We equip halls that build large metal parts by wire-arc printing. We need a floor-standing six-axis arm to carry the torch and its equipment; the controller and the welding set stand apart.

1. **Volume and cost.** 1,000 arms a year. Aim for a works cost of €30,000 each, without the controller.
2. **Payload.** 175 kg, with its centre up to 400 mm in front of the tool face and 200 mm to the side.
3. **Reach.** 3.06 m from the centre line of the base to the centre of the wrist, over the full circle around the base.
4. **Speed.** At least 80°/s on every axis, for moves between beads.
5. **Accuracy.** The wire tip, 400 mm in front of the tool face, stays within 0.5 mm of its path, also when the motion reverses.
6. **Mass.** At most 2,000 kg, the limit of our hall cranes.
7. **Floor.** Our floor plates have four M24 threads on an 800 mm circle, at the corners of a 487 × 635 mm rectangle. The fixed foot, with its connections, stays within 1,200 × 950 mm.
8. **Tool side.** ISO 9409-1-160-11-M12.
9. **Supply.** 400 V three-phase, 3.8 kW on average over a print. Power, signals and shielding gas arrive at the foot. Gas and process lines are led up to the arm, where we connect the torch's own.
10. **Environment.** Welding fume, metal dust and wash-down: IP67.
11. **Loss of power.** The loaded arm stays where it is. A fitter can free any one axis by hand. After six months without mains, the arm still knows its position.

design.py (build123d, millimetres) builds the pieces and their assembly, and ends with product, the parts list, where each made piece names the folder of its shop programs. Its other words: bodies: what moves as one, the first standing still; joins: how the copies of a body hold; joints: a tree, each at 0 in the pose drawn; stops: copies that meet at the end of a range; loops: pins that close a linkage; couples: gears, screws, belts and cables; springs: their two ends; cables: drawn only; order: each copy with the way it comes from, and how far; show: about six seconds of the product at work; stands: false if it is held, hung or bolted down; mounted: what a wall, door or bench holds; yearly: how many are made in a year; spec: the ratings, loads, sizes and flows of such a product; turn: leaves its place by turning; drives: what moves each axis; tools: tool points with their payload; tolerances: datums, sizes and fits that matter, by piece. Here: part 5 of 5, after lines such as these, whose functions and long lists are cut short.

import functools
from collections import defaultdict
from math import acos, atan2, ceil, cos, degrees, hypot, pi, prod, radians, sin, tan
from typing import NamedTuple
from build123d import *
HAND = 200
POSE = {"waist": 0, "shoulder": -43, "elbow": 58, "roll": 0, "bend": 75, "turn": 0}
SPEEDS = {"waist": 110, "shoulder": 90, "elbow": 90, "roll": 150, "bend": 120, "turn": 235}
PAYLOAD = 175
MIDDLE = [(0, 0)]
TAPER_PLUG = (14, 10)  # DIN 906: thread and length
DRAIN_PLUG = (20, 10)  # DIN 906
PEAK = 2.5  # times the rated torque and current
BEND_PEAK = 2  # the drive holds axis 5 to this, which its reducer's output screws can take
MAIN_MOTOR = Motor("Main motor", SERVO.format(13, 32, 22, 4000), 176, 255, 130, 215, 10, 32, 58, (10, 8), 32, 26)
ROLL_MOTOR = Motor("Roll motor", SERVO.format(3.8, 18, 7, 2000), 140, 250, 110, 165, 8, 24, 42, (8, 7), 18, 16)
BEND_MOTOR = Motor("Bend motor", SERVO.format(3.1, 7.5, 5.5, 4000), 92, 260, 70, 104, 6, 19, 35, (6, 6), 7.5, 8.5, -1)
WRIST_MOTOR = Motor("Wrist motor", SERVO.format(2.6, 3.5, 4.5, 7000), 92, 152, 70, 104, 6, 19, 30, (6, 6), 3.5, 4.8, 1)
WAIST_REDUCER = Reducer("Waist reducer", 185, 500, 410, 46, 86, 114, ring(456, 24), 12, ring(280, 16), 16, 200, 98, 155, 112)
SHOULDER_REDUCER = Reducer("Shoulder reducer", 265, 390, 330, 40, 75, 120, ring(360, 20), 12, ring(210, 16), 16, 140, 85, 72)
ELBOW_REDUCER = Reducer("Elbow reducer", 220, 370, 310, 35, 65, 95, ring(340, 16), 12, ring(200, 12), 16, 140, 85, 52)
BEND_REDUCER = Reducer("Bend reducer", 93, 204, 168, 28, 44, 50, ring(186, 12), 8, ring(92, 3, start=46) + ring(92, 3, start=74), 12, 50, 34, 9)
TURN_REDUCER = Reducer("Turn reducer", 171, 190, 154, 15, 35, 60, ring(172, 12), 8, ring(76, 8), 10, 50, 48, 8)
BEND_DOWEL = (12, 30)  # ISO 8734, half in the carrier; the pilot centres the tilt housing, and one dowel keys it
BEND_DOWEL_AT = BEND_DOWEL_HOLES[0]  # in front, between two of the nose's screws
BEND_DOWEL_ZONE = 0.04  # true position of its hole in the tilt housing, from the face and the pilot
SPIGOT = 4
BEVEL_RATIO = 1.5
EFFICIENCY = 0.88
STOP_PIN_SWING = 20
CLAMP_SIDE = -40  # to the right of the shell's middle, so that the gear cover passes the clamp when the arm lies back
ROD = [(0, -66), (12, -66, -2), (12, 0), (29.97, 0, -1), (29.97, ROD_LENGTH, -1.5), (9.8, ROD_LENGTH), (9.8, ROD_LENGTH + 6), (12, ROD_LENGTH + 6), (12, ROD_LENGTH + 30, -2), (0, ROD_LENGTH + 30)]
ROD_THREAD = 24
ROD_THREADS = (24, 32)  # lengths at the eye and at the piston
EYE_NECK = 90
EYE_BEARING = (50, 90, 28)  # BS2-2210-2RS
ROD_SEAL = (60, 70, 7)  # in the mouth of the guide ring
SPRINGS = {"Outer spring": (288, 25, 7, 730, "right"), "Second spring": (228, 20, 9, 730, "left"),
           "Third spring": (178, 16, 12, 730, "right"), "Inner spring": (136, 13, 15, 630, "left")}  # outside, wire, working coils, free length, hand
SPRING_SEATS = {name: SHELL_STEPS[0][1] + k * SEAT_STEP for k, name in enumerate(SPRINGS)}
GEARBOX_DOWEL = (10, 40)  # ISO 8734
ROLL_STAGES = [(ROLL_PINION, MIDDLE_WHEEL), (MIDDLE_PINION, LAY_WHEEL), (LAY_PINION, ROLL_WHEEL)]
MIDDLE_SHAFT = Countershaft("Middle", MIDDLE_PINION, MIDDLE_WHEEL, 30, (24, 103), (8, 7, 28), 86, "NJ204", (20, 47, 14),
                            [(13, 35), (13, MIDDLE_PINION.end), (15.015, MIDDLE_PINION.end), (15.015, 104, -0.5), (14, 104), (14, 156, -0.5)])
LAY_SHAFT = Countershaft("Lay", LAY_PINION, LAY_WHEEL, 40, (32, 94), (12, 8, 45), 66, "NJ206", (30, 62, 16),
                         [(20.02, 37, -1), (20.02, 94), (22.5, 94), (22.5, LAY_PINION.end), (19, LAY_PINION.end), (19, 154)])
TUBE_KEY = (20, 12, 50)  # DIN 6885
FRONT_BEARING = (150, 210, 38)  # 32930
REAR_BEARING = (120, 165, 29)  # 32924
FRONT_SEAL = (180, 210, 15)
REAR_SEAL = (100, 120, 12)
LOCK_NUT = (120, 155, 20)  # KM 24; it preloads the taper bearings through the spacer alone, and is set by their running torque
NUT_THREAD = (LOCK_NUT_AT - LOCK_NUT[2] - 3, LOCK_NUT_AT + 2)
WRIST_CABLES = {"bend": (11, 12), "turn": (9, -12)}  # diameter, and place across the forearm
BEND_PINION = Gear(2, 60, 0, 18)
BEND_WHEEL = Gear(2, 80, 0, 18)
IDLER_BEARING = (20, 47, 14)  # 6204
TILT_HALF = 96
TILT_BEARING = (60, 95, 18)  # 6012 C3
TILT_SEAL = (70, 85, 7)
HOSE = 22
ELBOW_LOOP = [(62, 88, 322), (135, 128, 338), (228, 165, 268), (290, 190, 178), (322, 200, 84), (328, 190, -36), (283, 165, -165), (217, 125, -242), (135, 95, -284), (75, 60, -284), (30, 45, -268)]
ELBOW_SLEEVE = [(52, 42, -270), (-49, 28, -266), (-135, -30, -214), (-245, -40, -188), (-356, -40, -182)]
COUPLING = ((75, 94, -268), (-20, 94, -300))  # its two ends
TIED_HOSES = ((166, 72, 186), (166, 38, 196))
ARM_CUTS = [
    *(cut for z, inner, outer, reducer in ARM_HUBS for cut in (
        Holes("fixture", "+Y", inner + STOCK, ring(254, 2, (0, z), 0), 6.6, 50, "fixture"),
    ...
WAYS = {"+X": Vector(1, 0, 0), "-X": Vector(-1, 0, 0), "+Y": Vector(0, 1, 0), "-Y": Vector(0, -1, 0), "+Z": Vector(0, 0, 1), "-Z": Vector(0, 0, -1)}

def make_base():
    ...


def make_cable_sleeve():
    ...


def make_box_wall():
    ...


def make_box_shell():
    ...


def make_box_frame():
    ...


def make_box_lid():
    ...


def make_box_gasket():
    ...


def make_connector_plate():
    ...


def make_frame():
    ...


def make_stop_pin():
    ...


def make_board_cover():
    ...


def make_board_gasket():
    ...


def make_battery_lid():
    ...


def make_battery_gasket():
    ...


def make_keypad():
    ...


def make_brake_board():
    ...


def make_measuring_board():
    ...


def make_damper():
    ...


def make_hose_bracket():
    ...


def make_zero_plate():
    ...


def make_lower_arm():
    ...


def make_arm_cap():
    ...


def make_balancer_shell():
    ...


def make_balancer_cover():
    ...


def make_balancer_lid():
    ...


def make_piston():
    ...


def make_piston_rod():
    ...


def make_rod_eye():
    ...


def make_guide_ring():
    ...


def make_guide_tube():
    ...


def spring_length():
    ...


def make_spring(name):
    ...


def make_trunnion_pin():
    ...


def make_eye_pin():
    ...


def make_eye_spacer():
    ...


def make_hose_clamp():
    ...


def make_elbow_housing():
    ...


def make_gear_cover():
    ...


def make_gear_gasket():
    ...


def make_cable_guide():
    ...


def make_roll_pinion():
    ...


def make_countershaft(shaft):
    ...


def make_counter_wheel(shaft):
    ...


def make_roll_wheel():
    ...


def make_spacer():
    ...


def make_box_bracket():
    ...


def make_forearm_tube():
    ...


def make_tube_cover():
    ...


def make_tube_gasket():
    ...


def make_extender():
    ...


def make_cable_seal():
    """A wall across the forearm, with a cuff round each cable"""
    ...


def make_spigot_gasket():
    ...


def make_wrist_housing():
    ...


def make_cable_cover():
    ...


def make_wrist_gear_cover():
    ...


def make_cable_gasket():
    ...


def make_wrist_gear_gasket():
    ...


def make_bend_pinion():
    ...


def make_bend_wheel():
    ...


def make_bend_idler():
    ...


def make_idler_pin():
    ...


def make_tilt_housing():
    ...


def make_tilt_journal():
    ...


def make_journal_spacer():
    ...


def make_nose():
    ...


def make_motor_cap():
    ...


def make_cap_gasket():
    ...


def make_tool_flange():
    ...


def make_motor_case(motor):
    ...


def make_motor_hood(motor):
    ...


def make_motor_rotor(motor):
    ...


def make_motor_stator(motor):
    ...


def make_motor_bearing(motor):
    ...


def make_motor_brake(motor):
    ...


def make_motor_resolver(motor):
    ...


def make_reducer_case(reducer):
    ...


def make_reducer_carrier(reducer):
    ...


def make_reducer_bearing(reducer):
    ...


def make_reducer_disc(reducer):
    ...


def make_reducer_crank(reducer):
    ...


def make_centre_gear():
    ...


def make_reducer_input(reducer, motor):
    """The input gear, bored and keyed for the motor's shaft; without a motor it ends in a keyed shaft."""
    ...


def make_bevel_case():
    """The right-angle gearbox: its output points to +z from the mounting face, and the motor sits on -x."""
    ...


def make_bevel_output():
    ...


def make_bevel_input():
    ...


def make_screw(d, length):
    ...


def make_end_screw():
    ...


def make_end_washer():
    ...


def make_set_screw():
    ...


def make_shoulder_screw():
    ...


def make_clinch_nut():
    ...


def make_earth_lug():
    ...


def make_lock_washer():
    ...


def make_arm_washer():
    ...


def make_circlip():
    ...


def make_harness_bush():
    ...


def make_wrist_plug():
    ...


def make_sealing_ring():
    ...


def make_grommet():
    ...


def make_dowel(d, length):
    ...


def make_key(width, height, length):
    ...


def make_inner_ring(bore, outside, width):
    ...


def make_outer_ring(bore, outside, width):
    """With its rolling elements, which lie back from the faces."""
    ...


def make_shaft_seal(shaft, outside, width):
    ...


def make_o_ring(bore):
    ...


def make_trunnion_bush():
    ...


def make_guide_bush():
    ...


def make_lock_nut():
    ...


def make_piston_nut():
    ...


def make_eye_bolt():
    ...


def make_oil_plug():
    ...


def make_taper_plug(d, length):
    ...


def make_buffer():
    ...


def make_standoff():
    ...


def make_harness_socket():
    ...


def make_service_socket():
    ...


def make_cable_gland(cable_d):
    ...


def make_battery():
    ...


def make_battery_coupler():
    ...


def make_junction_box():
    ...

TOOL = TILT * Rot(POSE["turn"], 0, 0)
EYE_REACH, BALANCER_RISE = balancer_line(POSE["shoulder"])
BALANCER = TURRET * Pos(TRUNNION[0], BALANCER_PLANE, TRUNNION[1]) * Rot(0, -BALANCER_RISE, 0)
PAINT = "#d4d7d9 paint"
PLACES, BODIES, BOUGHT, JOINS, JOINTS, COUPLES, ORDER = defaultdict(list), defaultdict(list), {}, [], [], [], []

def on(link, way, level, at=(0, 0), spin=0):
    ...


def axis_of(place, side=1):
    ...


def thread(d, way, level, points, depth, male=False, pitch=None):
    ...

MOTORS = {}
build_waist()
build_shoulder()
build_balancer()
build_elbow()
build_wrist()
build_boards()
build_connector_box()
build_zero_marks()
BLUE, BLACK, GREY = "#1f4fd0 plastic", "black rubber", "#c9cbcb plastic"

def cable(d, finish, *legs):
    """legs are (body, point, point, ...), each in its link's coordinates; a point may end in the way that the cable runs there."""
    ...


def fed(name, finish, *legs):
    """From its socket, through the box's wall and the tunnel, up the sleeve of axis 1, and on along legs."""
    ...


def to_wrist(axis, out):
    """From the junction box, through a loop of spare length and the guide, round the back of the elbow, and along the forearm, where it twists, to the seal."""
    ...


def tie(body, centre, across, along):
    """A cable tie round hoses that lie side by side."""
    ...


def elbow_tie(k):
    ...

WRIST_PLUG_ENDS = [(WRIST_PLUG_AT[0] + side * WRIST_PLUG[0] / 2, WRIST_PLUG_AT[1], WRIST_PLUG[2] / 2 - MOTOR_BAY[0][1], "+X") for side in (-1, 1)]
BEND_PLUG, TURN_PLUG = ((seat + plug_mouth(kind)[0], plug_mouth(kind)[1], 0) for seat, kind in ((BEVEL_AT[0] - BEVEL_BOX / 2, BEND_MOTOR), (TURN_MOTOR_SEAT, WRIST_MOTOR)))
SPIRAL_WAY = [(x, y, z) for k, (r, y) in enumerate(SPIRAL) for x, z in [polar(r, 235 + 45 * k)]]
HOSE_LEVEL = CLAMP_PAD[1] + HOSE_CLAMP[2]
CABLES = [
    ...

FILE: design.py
    cable(12, BLACK, ("upper arm", (0, 62, -146), (16, 98, -110), (62, 160, -92), (72, 198, -20), (70, 198, 42, "+Z"))),  # motor 4 and brake
    cable(8, GREY, ("upper arm", (14, 72, -144), (36, 100, -120), (86, 170, -95), (80, 224, -15), (70, 226, 42, "+Z"))),  # resolver 4
    cable(WRIST_CABLES["bend"][0], BLACK, *to_wrist("bend", 0), ("forearm", (*BEND_PLUG, "+X"))),  # motor 5, brake and resolver
    cable(WRIST_CABLES["turn"][0], BLACK, *to_wrist("turn", 14), ("forearm", (-620, 58, -24, "+X"), (-505, 60, -26, "+X"), WRIST_PLUG_ENDS[0])),  # motor 6, brake and resolver
    cable(WRIST_CABLES["turn"][0], BLACK, ("forearm", WRIST_PLUG_ENDS[1], (-205, 144, -4), (-125, 142, 0, "+X"), (-76, 141.5, -18), *SPIRAL_WAY), ("tilt", (-4, 85, 0, "-Y"), (*TURN_PLUG, "-X"))),
    fed("gas", BLUE, ("frame", (22, 8, 580), (24, 18, 710), (12, 4, 800)),
        ("balancer", (278, 128, 226), TIED_HOSES[0], (26, 54, 180), (-140, CLAMP_SIDE + 26, HOSE_LEVEL, "-X"), (-190, CLAMP_SIDE + 26, HOSE_LEVEL, "-X"))),
    fed("process", BLACK, ("frame", (-6, 6, 580), (-2, 18, 700), (-12, -8, 790)),
        ("balancer", (268, 89, 230), TIED_HOSES[1], (25, 9, 194), (-140, CLAMP_SIDE, HOSE_LEVEL, "-X"), (-200, CLAMP_SIDE, HOSE_LEVEL, "-X"))),
    cable(HOSE, BLUE, ("upper arm", *ELBOW_LOOP)),
    cable(14, BLACK, ("upper arm", *((1.05 * x + 4, y, 1.045 * z) for x, y, z in ELBOW_LOOP))),
    cable(14, BLACK, ("upper arm", *((0.945 * x, y, 0.94 * z) for x, y, z in ELBOW_LOOP[:-3]), (135, 98, -250), COUPLING[0])),
    cable(30, "brass", ("upper arm", *COUPLING)),  # that hose's coupling
    cable(70, BLACK, ("upper arm", *ELBOW_SLEEVE)),  # the protective sleeve
    elbow_tie(2),
    elbow_tie(5),
    tie("balancer", (Vector(TIED_HOSES[0]) + Vector(TIED_HOSES[1])) / 2, Vector(TIED_HOSES[0]) - Vector(TIED_HOSES[1]), WAYS["+X"]),
]


def placed(piece, shape):
    return [place * shape for place in PLACES[piece]]


if __name__ == "__main__":
    assembly = Compound(children=[
        *placed("Base", make_base()),  # Base
        *placed("Eye bolt", make_eye_bolt()),  # Eye bolt
        *placed("Drain plug", make_taper_plug(*DRAIN_PLUG)),  # Drain plug
        *placed("Frame", make_frame()),  # Frame
        *placed("Shaft seal 100", make_shaft_seal(*REAR_SEAL)),  # Shaft seal 100
        *placed("Waist reducer case", make_reducer_case(WAIST_REDUCER)),  # Waist reducer case
        *placed("Waist reducer carrier", make_reducer_carrier(WAIST_REDUCER)),  # Waist reducer carrier
        *placed("Waist reducer main bearing", make_reducer_bearing(WAIST_REDUCER)),  # Waist reducer main bearing
        *placed("Waist reducer disc", make_reducer_disc(WAIST_REDUCER)),  # Waist reducer disc
        *placed("Waist reducer crank", make_reducer_crank(WAIST_REDUCER)),  # Waist reducer crank
        *placed("Waist reducer centre gear", make_centre_gear()),  # Waist reducer centre gear
        *placed("O ring 406", make_o_ring(406)),  # O ring 406
        *placed("Screw M12x60", make_screw(12, 60)),  # Screw M12x60
        *placed("Stop pin", make_stop_pin()),  # Stop pin
        *placed("Screw M12x90", make_screw(12, 90)),  # Screw M12x90
        *placed("O ring 194", make_o_ring(194)),  # O ring 194
        *placed("Screw M16x60", make_screw(16, 60)),  # Screw M16x60
        *placed("Cable sleeve", make_cable_sleeve()),  # Cable sleeve
        *placed("O ring 96", make_o_ring(96)),  # O ring 96
        *placed("Screw M6x20", make_screw(6, 20)),  # Screw M6x20
        *placed("Main motor rotor", make_motor_rotor(MAIN_MOTOR)),  # Main motor rotor
        *placed("Main motor stator", make_motor_stator(MAIN_MOTOR)),  # Main motor stator
        *placed("Main motor case", make_motor_case(MAIN_MOTOR)),  # Main motor case
        *placed("Main motor hood", make_motor_hood(MAIN_MOTOR)),  # Main motor hood
        *placed("Main motor brake", make_motor_brake(MAIN_MOTOR)),  # Main motor brake
        *placed("Main motor resolver", make_motor_resolver(MAIN_MOTOR)),  # Main motor resolver
        *placed("Main motor bearing", make_motor_bearing(MAIN_MOTOR)),  # Main motor bearing
        *placed("O ring 126", make_o_ring(126)),  # O ring 126
        *placed("Waist reducer input gear", make_reducer_input(WAIST_REDUCER, MAIN_MOTOR)),  # Waist reducer input gear
        *placed("Screw M12x40", make_screw(12, 40)),  # Screw M12x40
        *placed("Screw M10x30", make_screw(10, 30)),  # Screw M10x30
        *placed("Shoulder reducer case", make_reducer_case(SHOULDER_REDUCER)),  # Shoulder reducer case
        *placed("Shoulder reducer carrier", make_reducer_carrier(SHOULDER_REDUCER)),  # Shoulder reducer carrier
        *placed("Shoulder reducer main bearing", make_reducer_bearing(SHOULDER_REDUCER)),  # Shoulder reducer main bearing
        *placed("Shoulder reducer disc", make_reducer_disc(SHOULDER_REDUCER)),  # Shoulder reducer disc
        *placed("Shoulder reducer crank", make_reducer_crank(SHOULDER_REDUCER)),  # Shoulder reducer crank
        *placed("O ring 326", make_o_ring(326)),  # O ring 326
        *placed("Screw M12x55", make_screw(12, 55)),  # Screw M12x55
        *placed("Oil plug", make_oil_plug()),  # Oil plug
        *placed("Taper plug", make_taper_plug(*TAPER_PLUG)),  # Taper plug
        *placed("Shoulder reducer input gear", make_reducer_input(SHOULDER_REDUCER, MAIN_MOTOR)),  # Shoulder reducer input gear
        *placed("Screw M12x75", make_screw(12, 75)),  # Screw M12x75
        *placed("Damper", make_damper()),  # Damper
        *placed("Shoulder screw", make_shoulder_screw()),  # Shoulder screw
        *placed("Hose bracket", make_hose_bracket()),  # Hose bracket
        *placed("Screw M8x16", make_screw(8, 16)),  # Screw M8x16
        *placed("Lower arm", make_lower_arm()),  # Lower arm
        *placed("Screw M16x50", make_screw(16, 50)),  # Screw M16x50
        *placed("Balancer shell", make_balancer_shell()),  # Balancer shell
        *placed("Guide tube", make_guide_tube()),  # Guide tube
        *placed("Guide bush", make_guide_bush()),  # Guide bush
        *placed("Guide ring", make_guide_ring()),  # Guide ring
        *placed("Rod seal", make_shaft_seal(*ROD_SEAL)),  # Rod seal
        *placed("Trunnion bush", make_trunnion_bush()),  # Trunnion bush
        *placed("Outer spring", make_spring("Outer spring")),  # Outer spring
        *placed("Second spring", make_spring("Second spring")),  # Second spring
        *placed("Third spring", make_spring("Third spring")),  # Third spring
        *placed("Inner spring", make_spring("Inner spring")),  # Inner spring
        *placed("Piston rod", make_piston_rod()),  # Piston rod
        *placed("Piston", make_piston()),  # Piston
        *placed("Piston nut", make_piston_nut()),  # Piston nut
        *placed("Balancer cover", make_balancer_cover()),  # Balancer cover
        *placed("O ring 312", make_o_ring(312)),  # O ring 312
        *placed("Screw M12x30", make_screw(12, 30)),  # Screw M12x30
        *placed("Balancer lid", make_balancer_lid()),  # Balancer lid
        *placed("Rod eye", make_rod_eye()),  # Rod eye
        *placed("Eye bearing inner ring", make_inner_ring(*EYE_BEARING)),  # Eye bearing inner ring
        *placed("Eye bearing outer ring", make_outer_ring(*EYE_BEARING)),  # Eye bearing outer ring
        *placed("Eye spacer", make_eye_spacer()),  # Eye spacer
        *placed("Hose clamp", make_hose_clamp()),  # Hose clamp
        *placed("Screw M6x60", make_screw(6, 60)),  # Screw M6x60
        *placed("Trunnion pin", make_trunnion_pin()),  # Trunnion pin
        *placed("Set screw", make_set_screw()),  # Set screw
        *placed("Eye pin", make_eye_pin()),  # Eye pin
        *placed("Screw M16x110", make_screw(16, 110)),  # Screw M16x110
        *placed("Elbow housing", make_elbow_housing()),  # Elbow housing
        *placed("Elbow reducer case", make_reducer_case(ELBOW_REDUCER)),  # Elbow reducer case
        *placed("Elbow reducer carrier", make_reducer_carrier(ELBOW_REDUCER)),  # Elbow reducer carrier
        *placed("Elbow reducer main bearing", make_reducer_bearing(ELBOW_REDUCER)),  # Elbow reducer main bearing
        *placed("Elbow reducer disc", make_reducer_disc(ELBOW_REDUCER)),  # Elbow reducer disc
        *placed("Elbow reducer crank", make_reducer_crank(ELBOW_REDUCER)),  # Elbow reducer crank
        *placed("O ring 306", make_o_ring(306)),  # O ring 306
        *placed("Screw M12x50", make_screw(12, 50)),  # Screw M12x50
        *placed("Elbow reducer input gear", make_reducer_input(ELBOW_REDUCER, MAIN_MOTOR)),  # Elbow reducer input gear

        *placed("Screw M12x70", make_screw(12, 70)),  # Screw M12x70
        *placed("Front bearing inner ring", make_inner_ring(*FRONT_BEARING)),  # Front bearing inner ring
        *placed("Front bearing outer ring", make_outer_ring(*FRONT_BEARING)),  # Front bearing outer ring
        *placed("Shaft seal 180", make_shaft_seal(*FRONT_SEAL)),  # Shaft seal 180
        *placed("Forearm tube", make_forearm_tube()),  # Forearm tube
        *placed("Rear bearing inner ring", make_inner_ring(*REAR_BEARING)),  # Rear bearing inner ring
        *placed("Rear bearing outer ring", make_outer_ring(*REAR_BEARING)),  # Rear bearing outer ring
        *placed("Spacer", make_spacer()),  # Spacer
        *placed("Lay shaft", make_countershaft(LAY_SHAFT)),  # Lay shaft
        *placed("Lay key", make_key(*LAY_SHAFT.key)),  # Lay key
        *placed("Lay wheel", make_counter_wheel(LAY_SHAFT)),  # Lay wheel
        *placed("Lay bearing inner ring", make_inner_ring(*LAY_SHAFT.bearing)),  # Lay bearing inner ring
        *placed("Lay bearing outer ring", make_outer_ring(*LAY_SHAFT.bearing)),  # Lay bearing outer ring
        *placed("Middle shaft", make_countershaft(MIDDLE_SHAFT)),  # Middle shaft
        *placed("Middle key", make_key(*MIDDLE_SHAFT.key)),  # Middle key
        *placed("Middle wheel", make_counter_wheel(MIDDLE_SHAFT)),  # Middle wheel
        *placed("Middle bearing inner ring", make_inner_ring(*MIDDLE_SHAFT.bearing)),  # Middle bearing inner ring
        *placed("Middle bearing outer ring", make_outer_ring(*MIDDLE_SHAFT.bearing)),  # Middle bearing outer ring
        *placed("Tube key", make_key(*TUBE_KEY)),  # Tube key
        *placed("Roll wheel", make_roll_wheel()),  # Roll wheel
        *placed("Lock nut", make_lock_nut()),  # Lock nut
        *placed("Dowel 10x40", make_dowel(*GEARBOX_DOWEL)),  # Dowel 10x40
        *placed("Gear gasket", make_gear_gasket()),  # Gear gasket
        *placed("Gear cover", make_gear_cover()),  # Gear cover
        *placed("Screw M8x75", make_screw(8, 75)),  # Screw M8x75
        *placed("Cable guide", make_cable_guide()),  # Cable guide
        *placed("Screw M8x80", make_screw(8, 80)),  # Screw M8x80
        *placed("Roll motor rotor", make_motor_rotor(ROLL_MOTOR)),  # Roll motor rotor
        *placed("Roll motor stator", make_motor_stator(ROLL_MOTOR)),  # Roll motor stator
        *placed("Roll motor case", make_motor_case(ROLL_MOTOR)),  # Roll motor case
        *placed("Roll motor hood", make_motor_hood(ROLL_MOTOR)),  # Roll motor hood
        *placed("Roll motor brake", make_motor_brake(ROLL_MOTOR)),  # Roll motor brake
        *placed("Roll motor resolver", make_motor_resolver(ROLL_MOTOR)),  # Roll motor resolver
        *placed("Roll motor bearing", make_motor_bearing(ROLL_MOTOR)),  # Roll motor bearing
        *placed("O ring 106", make_o_ring(106)),  # O ring 106
        *placed("Roll pinion", make_roll_pinion()),  # Roll pinion
        *placed("Screw M8x60", make_screw(8, 60)),  # Screw M8x60
        *placed("Screw M8x25", make_screw(8, 25)),  # Screw M8x25
        *placed("Box bracket", make_box_bracket()),  # Box bracket
        *placed("Junction box", make_junction_box()),  # Junction box
        *placed("Screw M6x16", make_screw(6, 16)),  # Screw M6x16
        *placed("Arm cap", make_arm_cap()),  # Arm cap
        *placed("Grommet", make_grommet()),  # Grommet
        *placed("Harness bush", make_harness_bush()),  # Harness bush
        *placed("Wrist housing", make_wrist_housing()),  # Wrist housing
        *placed("Buffer", make_buffer()),  # Buffer
        *placed("Nose", make_nose()),  # Nose
        *placed("O ring 136", make_o_ring(136)),  # O ring 136
        *placed("Turn reducer case", make_reducer_case(TURN_REDUCER)),  # Turn reducer case
        *placed("Turn reducer carrier", make_reducer_carrier(TURN_REDUCER)),  # Turn reducer carrier
        *placed("Turn reducer main bearing", make_reducer_bearing(TURN_REDUCER)),  # Turn reducer main bearing
        *placed("Turn reducer disc", make_reducer_disc(TURN_REDUCER)),  # Turn reducer disc
        *placed("Turn reducer crank", make_reducer_crank(TURN_REDUCER)),  # Turn reducer crank
        *placed("O ring 150", make_o_ring(150)),  # O ring 150
        *placed("Wrist motor rotor", make_motor_rotor(WRIST_MOTOR)),  # Wrist motor rotor
        *placed("Wrist motor stator", make_motor_stator(WRIST_MOTOR)),  # Wrist motor stator
        *placed("Wrist motor case", make_motor_case(WRIST_MOTOR)),  # Wrist motor case
        *placed("Wrist motor hood", make_motor_hood(WRIST_MOTOR)),  # Wrist motor hood
        *placed("Wrist motor brake", make_motor_brake(WRIST_MOTOR)),  # Wrist motor brake
        *placed("Wrist motor resolver", make_motor_resolver(WRIST_MOTOR)),  # Wrist motor resolver
        *placed("Wrist motor bearing", make_motor_bearing(WRIST_MOTOR)),  # Wrist motor bearing
        *placed("O ring 66", make_o_ring(66)),  # O ring 66
        *placed("Turn reducer input gear", make_reducer_input(TURN_REDUCER, WRIST_MOTOR)),  # Turn reducer input gear
        *placed("Screw M6x45", make_screw(6, 45)),  # Screw M6x45
        *placed("Screw M6x25", make_screw(6, 25)),  # Screw M6x25
        *placed("Tilt housing", make_tilt_housing()),  # Tilt housing
        *placed("Screw M8x100", make_screw(8, 100)),  # Screw M8x100
        *placed("Tool flange", make_tool_flange()),  # Tool flange
        *placed("Screw M10x25", make_screw(10, 25)),  # Screw M10x25
        *placed("Motor cap", make_motor_cap()),  # Motor cap
        *placed("Cap gasket", make_cap_gasket()),  # Cap gasket
        *placed("Screw M5x20", make_screw(5, 20)),  # Screw M5x20
        *placed("Bend reducer case", make_reducer_case(BEND_REDUCER)),  # Bend reducer case
        *placed("Bend reducer carrier", make_reducer_carrier(BEND_REDUCER)),  # Bend reducer carrier
        *placed("Bend reducer main bearing", make_reducer_bearing(BEND_REDUCER)),  # Bend reducer main bearing
        *placed("Bend reducer disc", make_reducer_disc(BEND_REDUCER)),  # Bend reducer disc
        *placed("Bend reducer crank", make_reducer_crank(BEND_REDUCER)),  # Bend reducer crank
        *placed("Bend reducer input gear", make_reducer_input(BEND_REDUCER, None)),  # Bend reducer input gear
        *placed("O ring 164", make_o_ring(164)),  # O ring 164
        *placed("Screw M8x30", make_screw(8, 30)),  # Screw M8x30
        *placed("Dowel 12x30", make_dowel(*BEND_DOWEL)),  # Dowel 12x30
        *placed("O ring 15", make_o_ring(15)),  # O ring 15
        *placed("Shaft seal 70", make_shaft_seal(*TILT_SEAL)),  # Shaft seal 70
        *placed("Journal spacer", make_journal_spacer()),  # Journal spacer
        *placed("Tilt bearing inner ring", make_inner_ring(*TILT_BEARING)),  # Tilt bearing inner ring
        *placed("Tilt bearing outer ring", make_outer_ring(*TILT_BEARING)),  # Tilt bearing outer ring
        *placed("Tilt journal", make_tilt_journal()),  # Tilt journal
        *placed("Bevel case", make_bevel_case()),  # Bevel case
        *placed("Bevel output", make_bevel_output()),  # Bevel output
        *placed("Bevel input", make_bevel_input()),  # Bevel input
        *placed("O ring 56", make_o_ring(56)),  # O ring 56
        *placed("Bend motor rotor", make_motor_rotor(BEND_MOTOR)),  # Bend motor rotor
        *placed("Bend motor stator", make_motor_stator(BEND_MOTOR)),  # Bend motor stator
        *placed("Bend motor case", make_motor_case(BEND_MOTOR)),  # Bend motor case
        *placed("Bend motor hood", make_motor_hood(BEND_MOTOR)),  # Bend motor hood
        *placed("Bend motor brake", make_motor_brake(BEND_MOTOR)),  # Bend motor brake
        *placed("Bend motor resolver", make_motor_resolver(BEND_MOTOR)),  # Bend motor resolver
        *placed("Bend motor bearing", make_motor_bearing(BEND_MOTOR)),  # Bend motor bearing
        *placed("Sealing ring", make_sealing_ring()),  # Sealing ring
        *placed("Screw M8x40", make_screw(8, 40)),  # Screw M8x40
        *placed("Bend wheel", make_bend_wheel()),  # Bend wheel
        *placed("Bend pinion", make_bend_pinion()),  # Bend pinion
        *placed("End washer", make_end_washer()),  # End washer
        *placed("End screw", make_end_screw()),  # End screw
        *placed("Bend idler", make_bend_idler()),  # Bend idler
        *placed("Idler bearing inner ring", make_inner_ring(*IDLER_BEARING)),  # Idler bearing inner ring
        *placed("Idler bearing outer ring", make_outer_ring(*IDLER_BEARING)),  # Idler bearing outer ring
        *placed("Circlip", make_circlip()),  # Circlip
        *placed("Idler pin", make_idler_pin()),  # Idler pin
        *placed("Screw M5x65", make_screw(5, 65)),  # Screw M5x65
        *placed("Wrist gear gasket", make_wrist_gear_gasket()),  # Wrist gear gasket
        *placed("Wrist gear cover", make_wrist_gear_cover()),  # Wrist gear cover
        *placed("Cable gasket", make_cable_gasket()),  # Cable gasket
        *placed("Cable cover", make_cable_cover()),  # Cable cover
        *placed("Wrist plug", make_wrist_plug()),  # Wrist plug
        *placed("Dowel 10x24", make_dowel(10, 24)),  # Dowel 10x24
        *placed("Extender", make_extender()),  # Extender
        *placed("Washer M12", make_arm_washer()),  # Washer M12
        *placed("Cable seal", make_cable_seal()),  # Cable seal
        *placed("Spigot gasket", make_spigot_gasket()),  # Spigot gasket
        *placed("Tube gasket", make_tube_gasket()),  # Tube gasket
        *placed("Tube cover", make_tube_cover()),  # Tube cover
        *placed("Screw M5x12", make_screw(5, 12)),  # Screw M5x12
        *placed("Standoff", make_standoff()),  # Standoff
        *placed("Measuring board", make_measuring_board()),  # Measuring board
        *placed("Screw M4x10", make_screw(4, 10)),  # Screw M4x10
        *placed("Cable gland M20", make_cable_gland(9)),  # Cable gland M20
        *placed("Cable gland M25", make_cable_gland(14)),  # Cable gland M25
        *placed("Cable gland M40", make_cable_gland(22)),  # Cable gland M40
        *placed("Board cover", make_board_cover()),  # Board cover
        *placed("Keypad", make_keypad()),  # Keypad
        *placed("Screw M3x10", make_screw(3, 10)),  # Screw M3x10
        *placed("Service socket", make_service_socket()),  # Service socket
        *placed("Brake board", make_brake_board()),  # Brake board
        *placed("Board gasket", make_board_gasket()),  # Board gasket
        *placed("Battery gasket", make_battery_gasket()),  # Battery gasket
        *placed("Battery lid", make_battery_lid()),  # Battery lid
        *placed("Battery", make_battery()),  # Battery
        *placed("Battery coupler", make_battery_coupler()),  # Battery coupler
        *placed("Screw M4x12", make_screw(4, 12)),  # Screw M4x12
        *placed("Box wall", make_box_wall()),  # Box wall
        *placed("Box shell", make_box_shell()),  # Box shell
        *placed("Box frame", make_box_frame()),  # Box frame
        *placed("Box gasket", make_box_gasket()),  # Box gasket
        *placed("O ring 7", make_o_ring(7)),  # O ring 7
        *placed("Earth lug", make_earth_lug()),  # Earth lug
        *placed("Lock washer", make_lock_washer()),  # Lock washer
        *placed("Connector plate", make_connector_plate()),  # Connector plate
        *placed("Clinch nut M4", make_clinch_nut()),  # Clinch nut M4
        *placed("Screw M5x10", make_screw(5, 10)),  # Screw M5x10
        *placed("Harness socket", make_harness_socket()),  # Harness socket
        *placed("Arm socket", make_harness_socket()),  # Arm socket
        *placed("Signal socket", make_harness_socket()),  # Signal socket
        *placed("Process socket", make_harness_socket()),  # Process socket
        *placed("Box lid", make_box_lid()),  # Box lid
        *placed("Zero plate", make_zero_plate()),  # Zero plate
    ])

IRON, ALUMINIUM, GEAR_STEEL, SHAFT_STEEL = "ductile iron", "aluminium A356", "case-hardening steel 16MnCr5", "alloy steel 42CrMo4"
MADE = [
    (IRON, PAINT, ["Base", "Frame", "Lower arm", "Balancer shell", "Balancer cover", "Piston", "Rod eye", "Elbow housing", "Forearm tube", "Tilt housing"]),
    (ALUMINIUM, PAINT, ["Gear cover", "Extender", "Wrist housing", "Cable cover", "Wrist gear cover", "Motor cap"]),  # the extender and the wrist housing in temper T6
    ("aluminium 5052-H32", PAINT, ["Board cover", "Battery lid", "Arm cap", "Balancer lid", "Tube cover", "Cable guide"]),
    ("galvanised steel DX51D", "zinc steel", ["Connector plate"]),
    ("mild steel S235", "zinc steel", ["Box wall", "Box shell", "Box frame", "Box lid"]),
    ("mild steel S235", "black paint", ["Hose bracket"]),
    ("mild steel S235", PAINT, ["Box bracket"]),
    ("stainless steel 304", "stainless steel", ["Zero plate"]),
    ("steel C45", "blackened steel", ["Cable sleeve", "Guide tube", "Eye spacer", "Spacer", "Tilt journal", "Journal spacer", "Idler pin", "Tool flange"]),
    ("steel C45", PAINT, ["Nose"]),
    (SHAFT_STEEL, PAINT, ["Stop pin", "Trunnion pin"]),
    (SHAFT_STEEL, "blackened steel", ["Eye pin"]),
    (SHAFT_STEEL, "chrome", ["Piston rod"]),
    (GEAR_STEEL, "ground steel", ["Roll pinion", "Middle shaft", "Middle wheel", "Lay shaft", "Lay wheel", "Roll wheel", "Bend pinion", "Bend idler", "Bend wheel"]),
    ("spring steel", "blackened steel", list(SPRINGS)),
    ("phosphor bronze", "bronze", ["Guide ring"]),
    ("aluminium 6061-T6", "black paint", ["Hose clamp"]),
    ("rubber NBR", "black rubber", ["Damper", "Keypad", "Board gasket", "Gear gasket", "Tube gasket", "Cable gasket", "Wrist gear gasket", "Battery gasket",
                                    "Box gasket", "Cap gasket", "Spigot gasket", "Cable seal"]),
    ("FR4", "green plastic", ["Measuring board", "Brake board"]),
]
PIECES = {name: {"folder": name.lower().replace(" ", "_"), "material": material, "finish": finish} for material, finish, names in MADE for name in names}
PIECES["Piston rod"]["threads"] = thread(ROD_THREAD, "+Z", ROD[-1][1], MIDDLE, ROD_THREADS[0], True) + thread(ROD_THREAD, "-Z", ROD[0][1], MIDDLE, ROD_THREADS[1], True)
PIECES["Rod eye"]["threads"] = thread(ROD_THREAD, "-X", -EYE_NECK, MIDDLE, 44)
PIECES["Forearm tube"]["threads"] = thread(LOCK_NUT[0], "-X", NUT_THREAD[0], MIDDLE, NUT_THREAD[1] - NUT_THREAD[0], True, 2)
RATIOS = {"waist": WAIST_REDUCER.ratio, "shoulder": SHOULDER_REDUCER.ratio, "elbow": ELBOW_REDUCER.ratio, "roll": prod(wheel.teeth / pinion.teeth for pinion, wheel in ROLL_STAGES),
          "bend": BEND_REDUCER.ratio * BEVEL_RATIO * BEND_WHEEL.teeth / BEND_PINION.teeth, "turn": TURN_REDUCER.ratio}
RATED = {axis: round(kind.torque * RATIOS[axis] * EFFICIENCY, -1) for axis, (kind, _, _) in MOTORS.items()}
TILT_TOLERANCES = {"datums": [[BEND_REDUCER.spigot / 2 + 10, -TILT_HALF, 0], [BEND_REDUCER.spigot / 2, SPIGOT / 2 - TILT_HALF, 0]],
                   "features": [{"at": [BEND_DOWEL_AT[0], BEND_DOWEL[1] / 4 - TILT_HALF, BEND_DOWEL_AT[1]], "size": "H7", "position": BEND_DOWEL_ZONE}]}

product = {
    "name": "Six-axis arm for metal printing",
    "yearly": 1000,
    "pieces": {**PIECES, **BOUGHT},
    "bodies": BODIES,
    "joins": JOINS,
    "tolerances": {"Tilt housing": TILT_TOLERANCES},
    "joints": JOINTS,
    "stops": [{"joint": "stop pin", "at": side * STOP_PIN_SWING, "between": ["Stop pin-1", "Frame-1"]} for side in (-1, 1)],
    "loops": [{"between": ["rod", "lower arm"], "at": list((BALANCER * Pos(EYE_REACH, 0, 0)).position), "axis": axis_of(on(BALANCER, "+Y", 0))}],
    "couples": COUPLES,
    "springs": [{"copy": f"{name}-1", "from": ["balancer", list((BALANCER * Pos(seat, 0, 0)).position)],
                 "to": ["rod", list((BALANCER * Pos(seat - spring_length(), 0, 0)).position)]} for name, seat in SPRING_SEATS.items()],
    "drives": [{"joint": axis, "by": list(MOTORS[axis][1:]), "rated": RATED[axis], "peak": (BEND_PEAK if axis == "bend" else PEAK) * RATED[axis], "speed": SPEEDS[axis], "brake": True} for axis in POSE],
    "tools": [{"on": "Tool flange-1", "at": list((TOOL * Pos(HAND, 0, 0)).position), "payload_kg": PAYLOAD}],
    # The controller's cabinet holds the fuses, the six drives and the two-channel stop circuit, whose two contactors in series cut the drives and the brakes' supply.
    # Harness socket, 400 V 3-phase from the drives: motors 1 and 2 (22 A, 55 A peak, 4 mm2, 70 A contacts), each by a cable of its own.
    # Arm socket, likewise, by the arm cable and the junction box: motor 3 (as 1 and 2), 4 (7 A, 18 A peak, 1.5 mm2, 40 A contacts), 5 and 6 (11 A peak each, 1 mm2, 16 A contacts).
    # Earth: 6 mm2 from the sockets to the lug that is screwed through the box's wall into the base; each motor's earth core bonds the link that carries it.
    # Signal socket, brake cable: 24 V 5 A from the contactors to the brake board, and its read-back. A brake opens only while it is fed, so a broken or earthed core shuts it.
    # Signal socket, data cable: a standing 24 V 5 A for the hand-release buttons, with a 7 Ah battery of its own behind it, and 24 V 0.3 A and RS-485 for the measuring board, which has the 10.8 V battery behind it.
    # Four signal cables carry brake and resolver cores from the two boards: to motor 1, to motor 2, and beside the arm cable to the junction box for motors 3 and 4, and 5 and 6.
    # Process socket: shielding gas and process signals for the dress pack.
    "cables": CABLES,
    "order": ORDER,
    "show": [
        {"move": {"waist": -25, "shoulder": 80, "elbow": -62, "bend": -18}, "seconds": 1.5},
        {"move": {"waist": 0, "shoulder": 92, "elbow": -82, "roll": 20, "bend": -10, "turn": 90}, "seconds": 0.8},
        {"move": {"waist": 25, "shoulder": 80, "elbow": -62, "roll": 0, "bend": -18, "turn": 180}, "seconds": 0.8},
        {"move": {"waist": 0, "shoulder": 68, "elbow": -44, "roll": -20, "bend": -24, "turn": 90}, "seconds": 0.8},
        {"move": {"waist": -25, "shoulder": 79, "elbow": -63, "roll": 0, "bend": -16, "turn": 0}, "seconds": 0.8},
        {"move": {"waist": 0, "shoulder": 0, "elbow": 0, "bend": 0}, "seconds": 1.5},
    ],
    "stands": False,
    "mounted": ["Base-1"],
    "spec": {"grams": 1700000, "volts": 400, "watts": 3800, "ip": 67, "mates": [["Tool flange-1", "PCD 160"], ["Base-1", "PCD 800"]]},
}
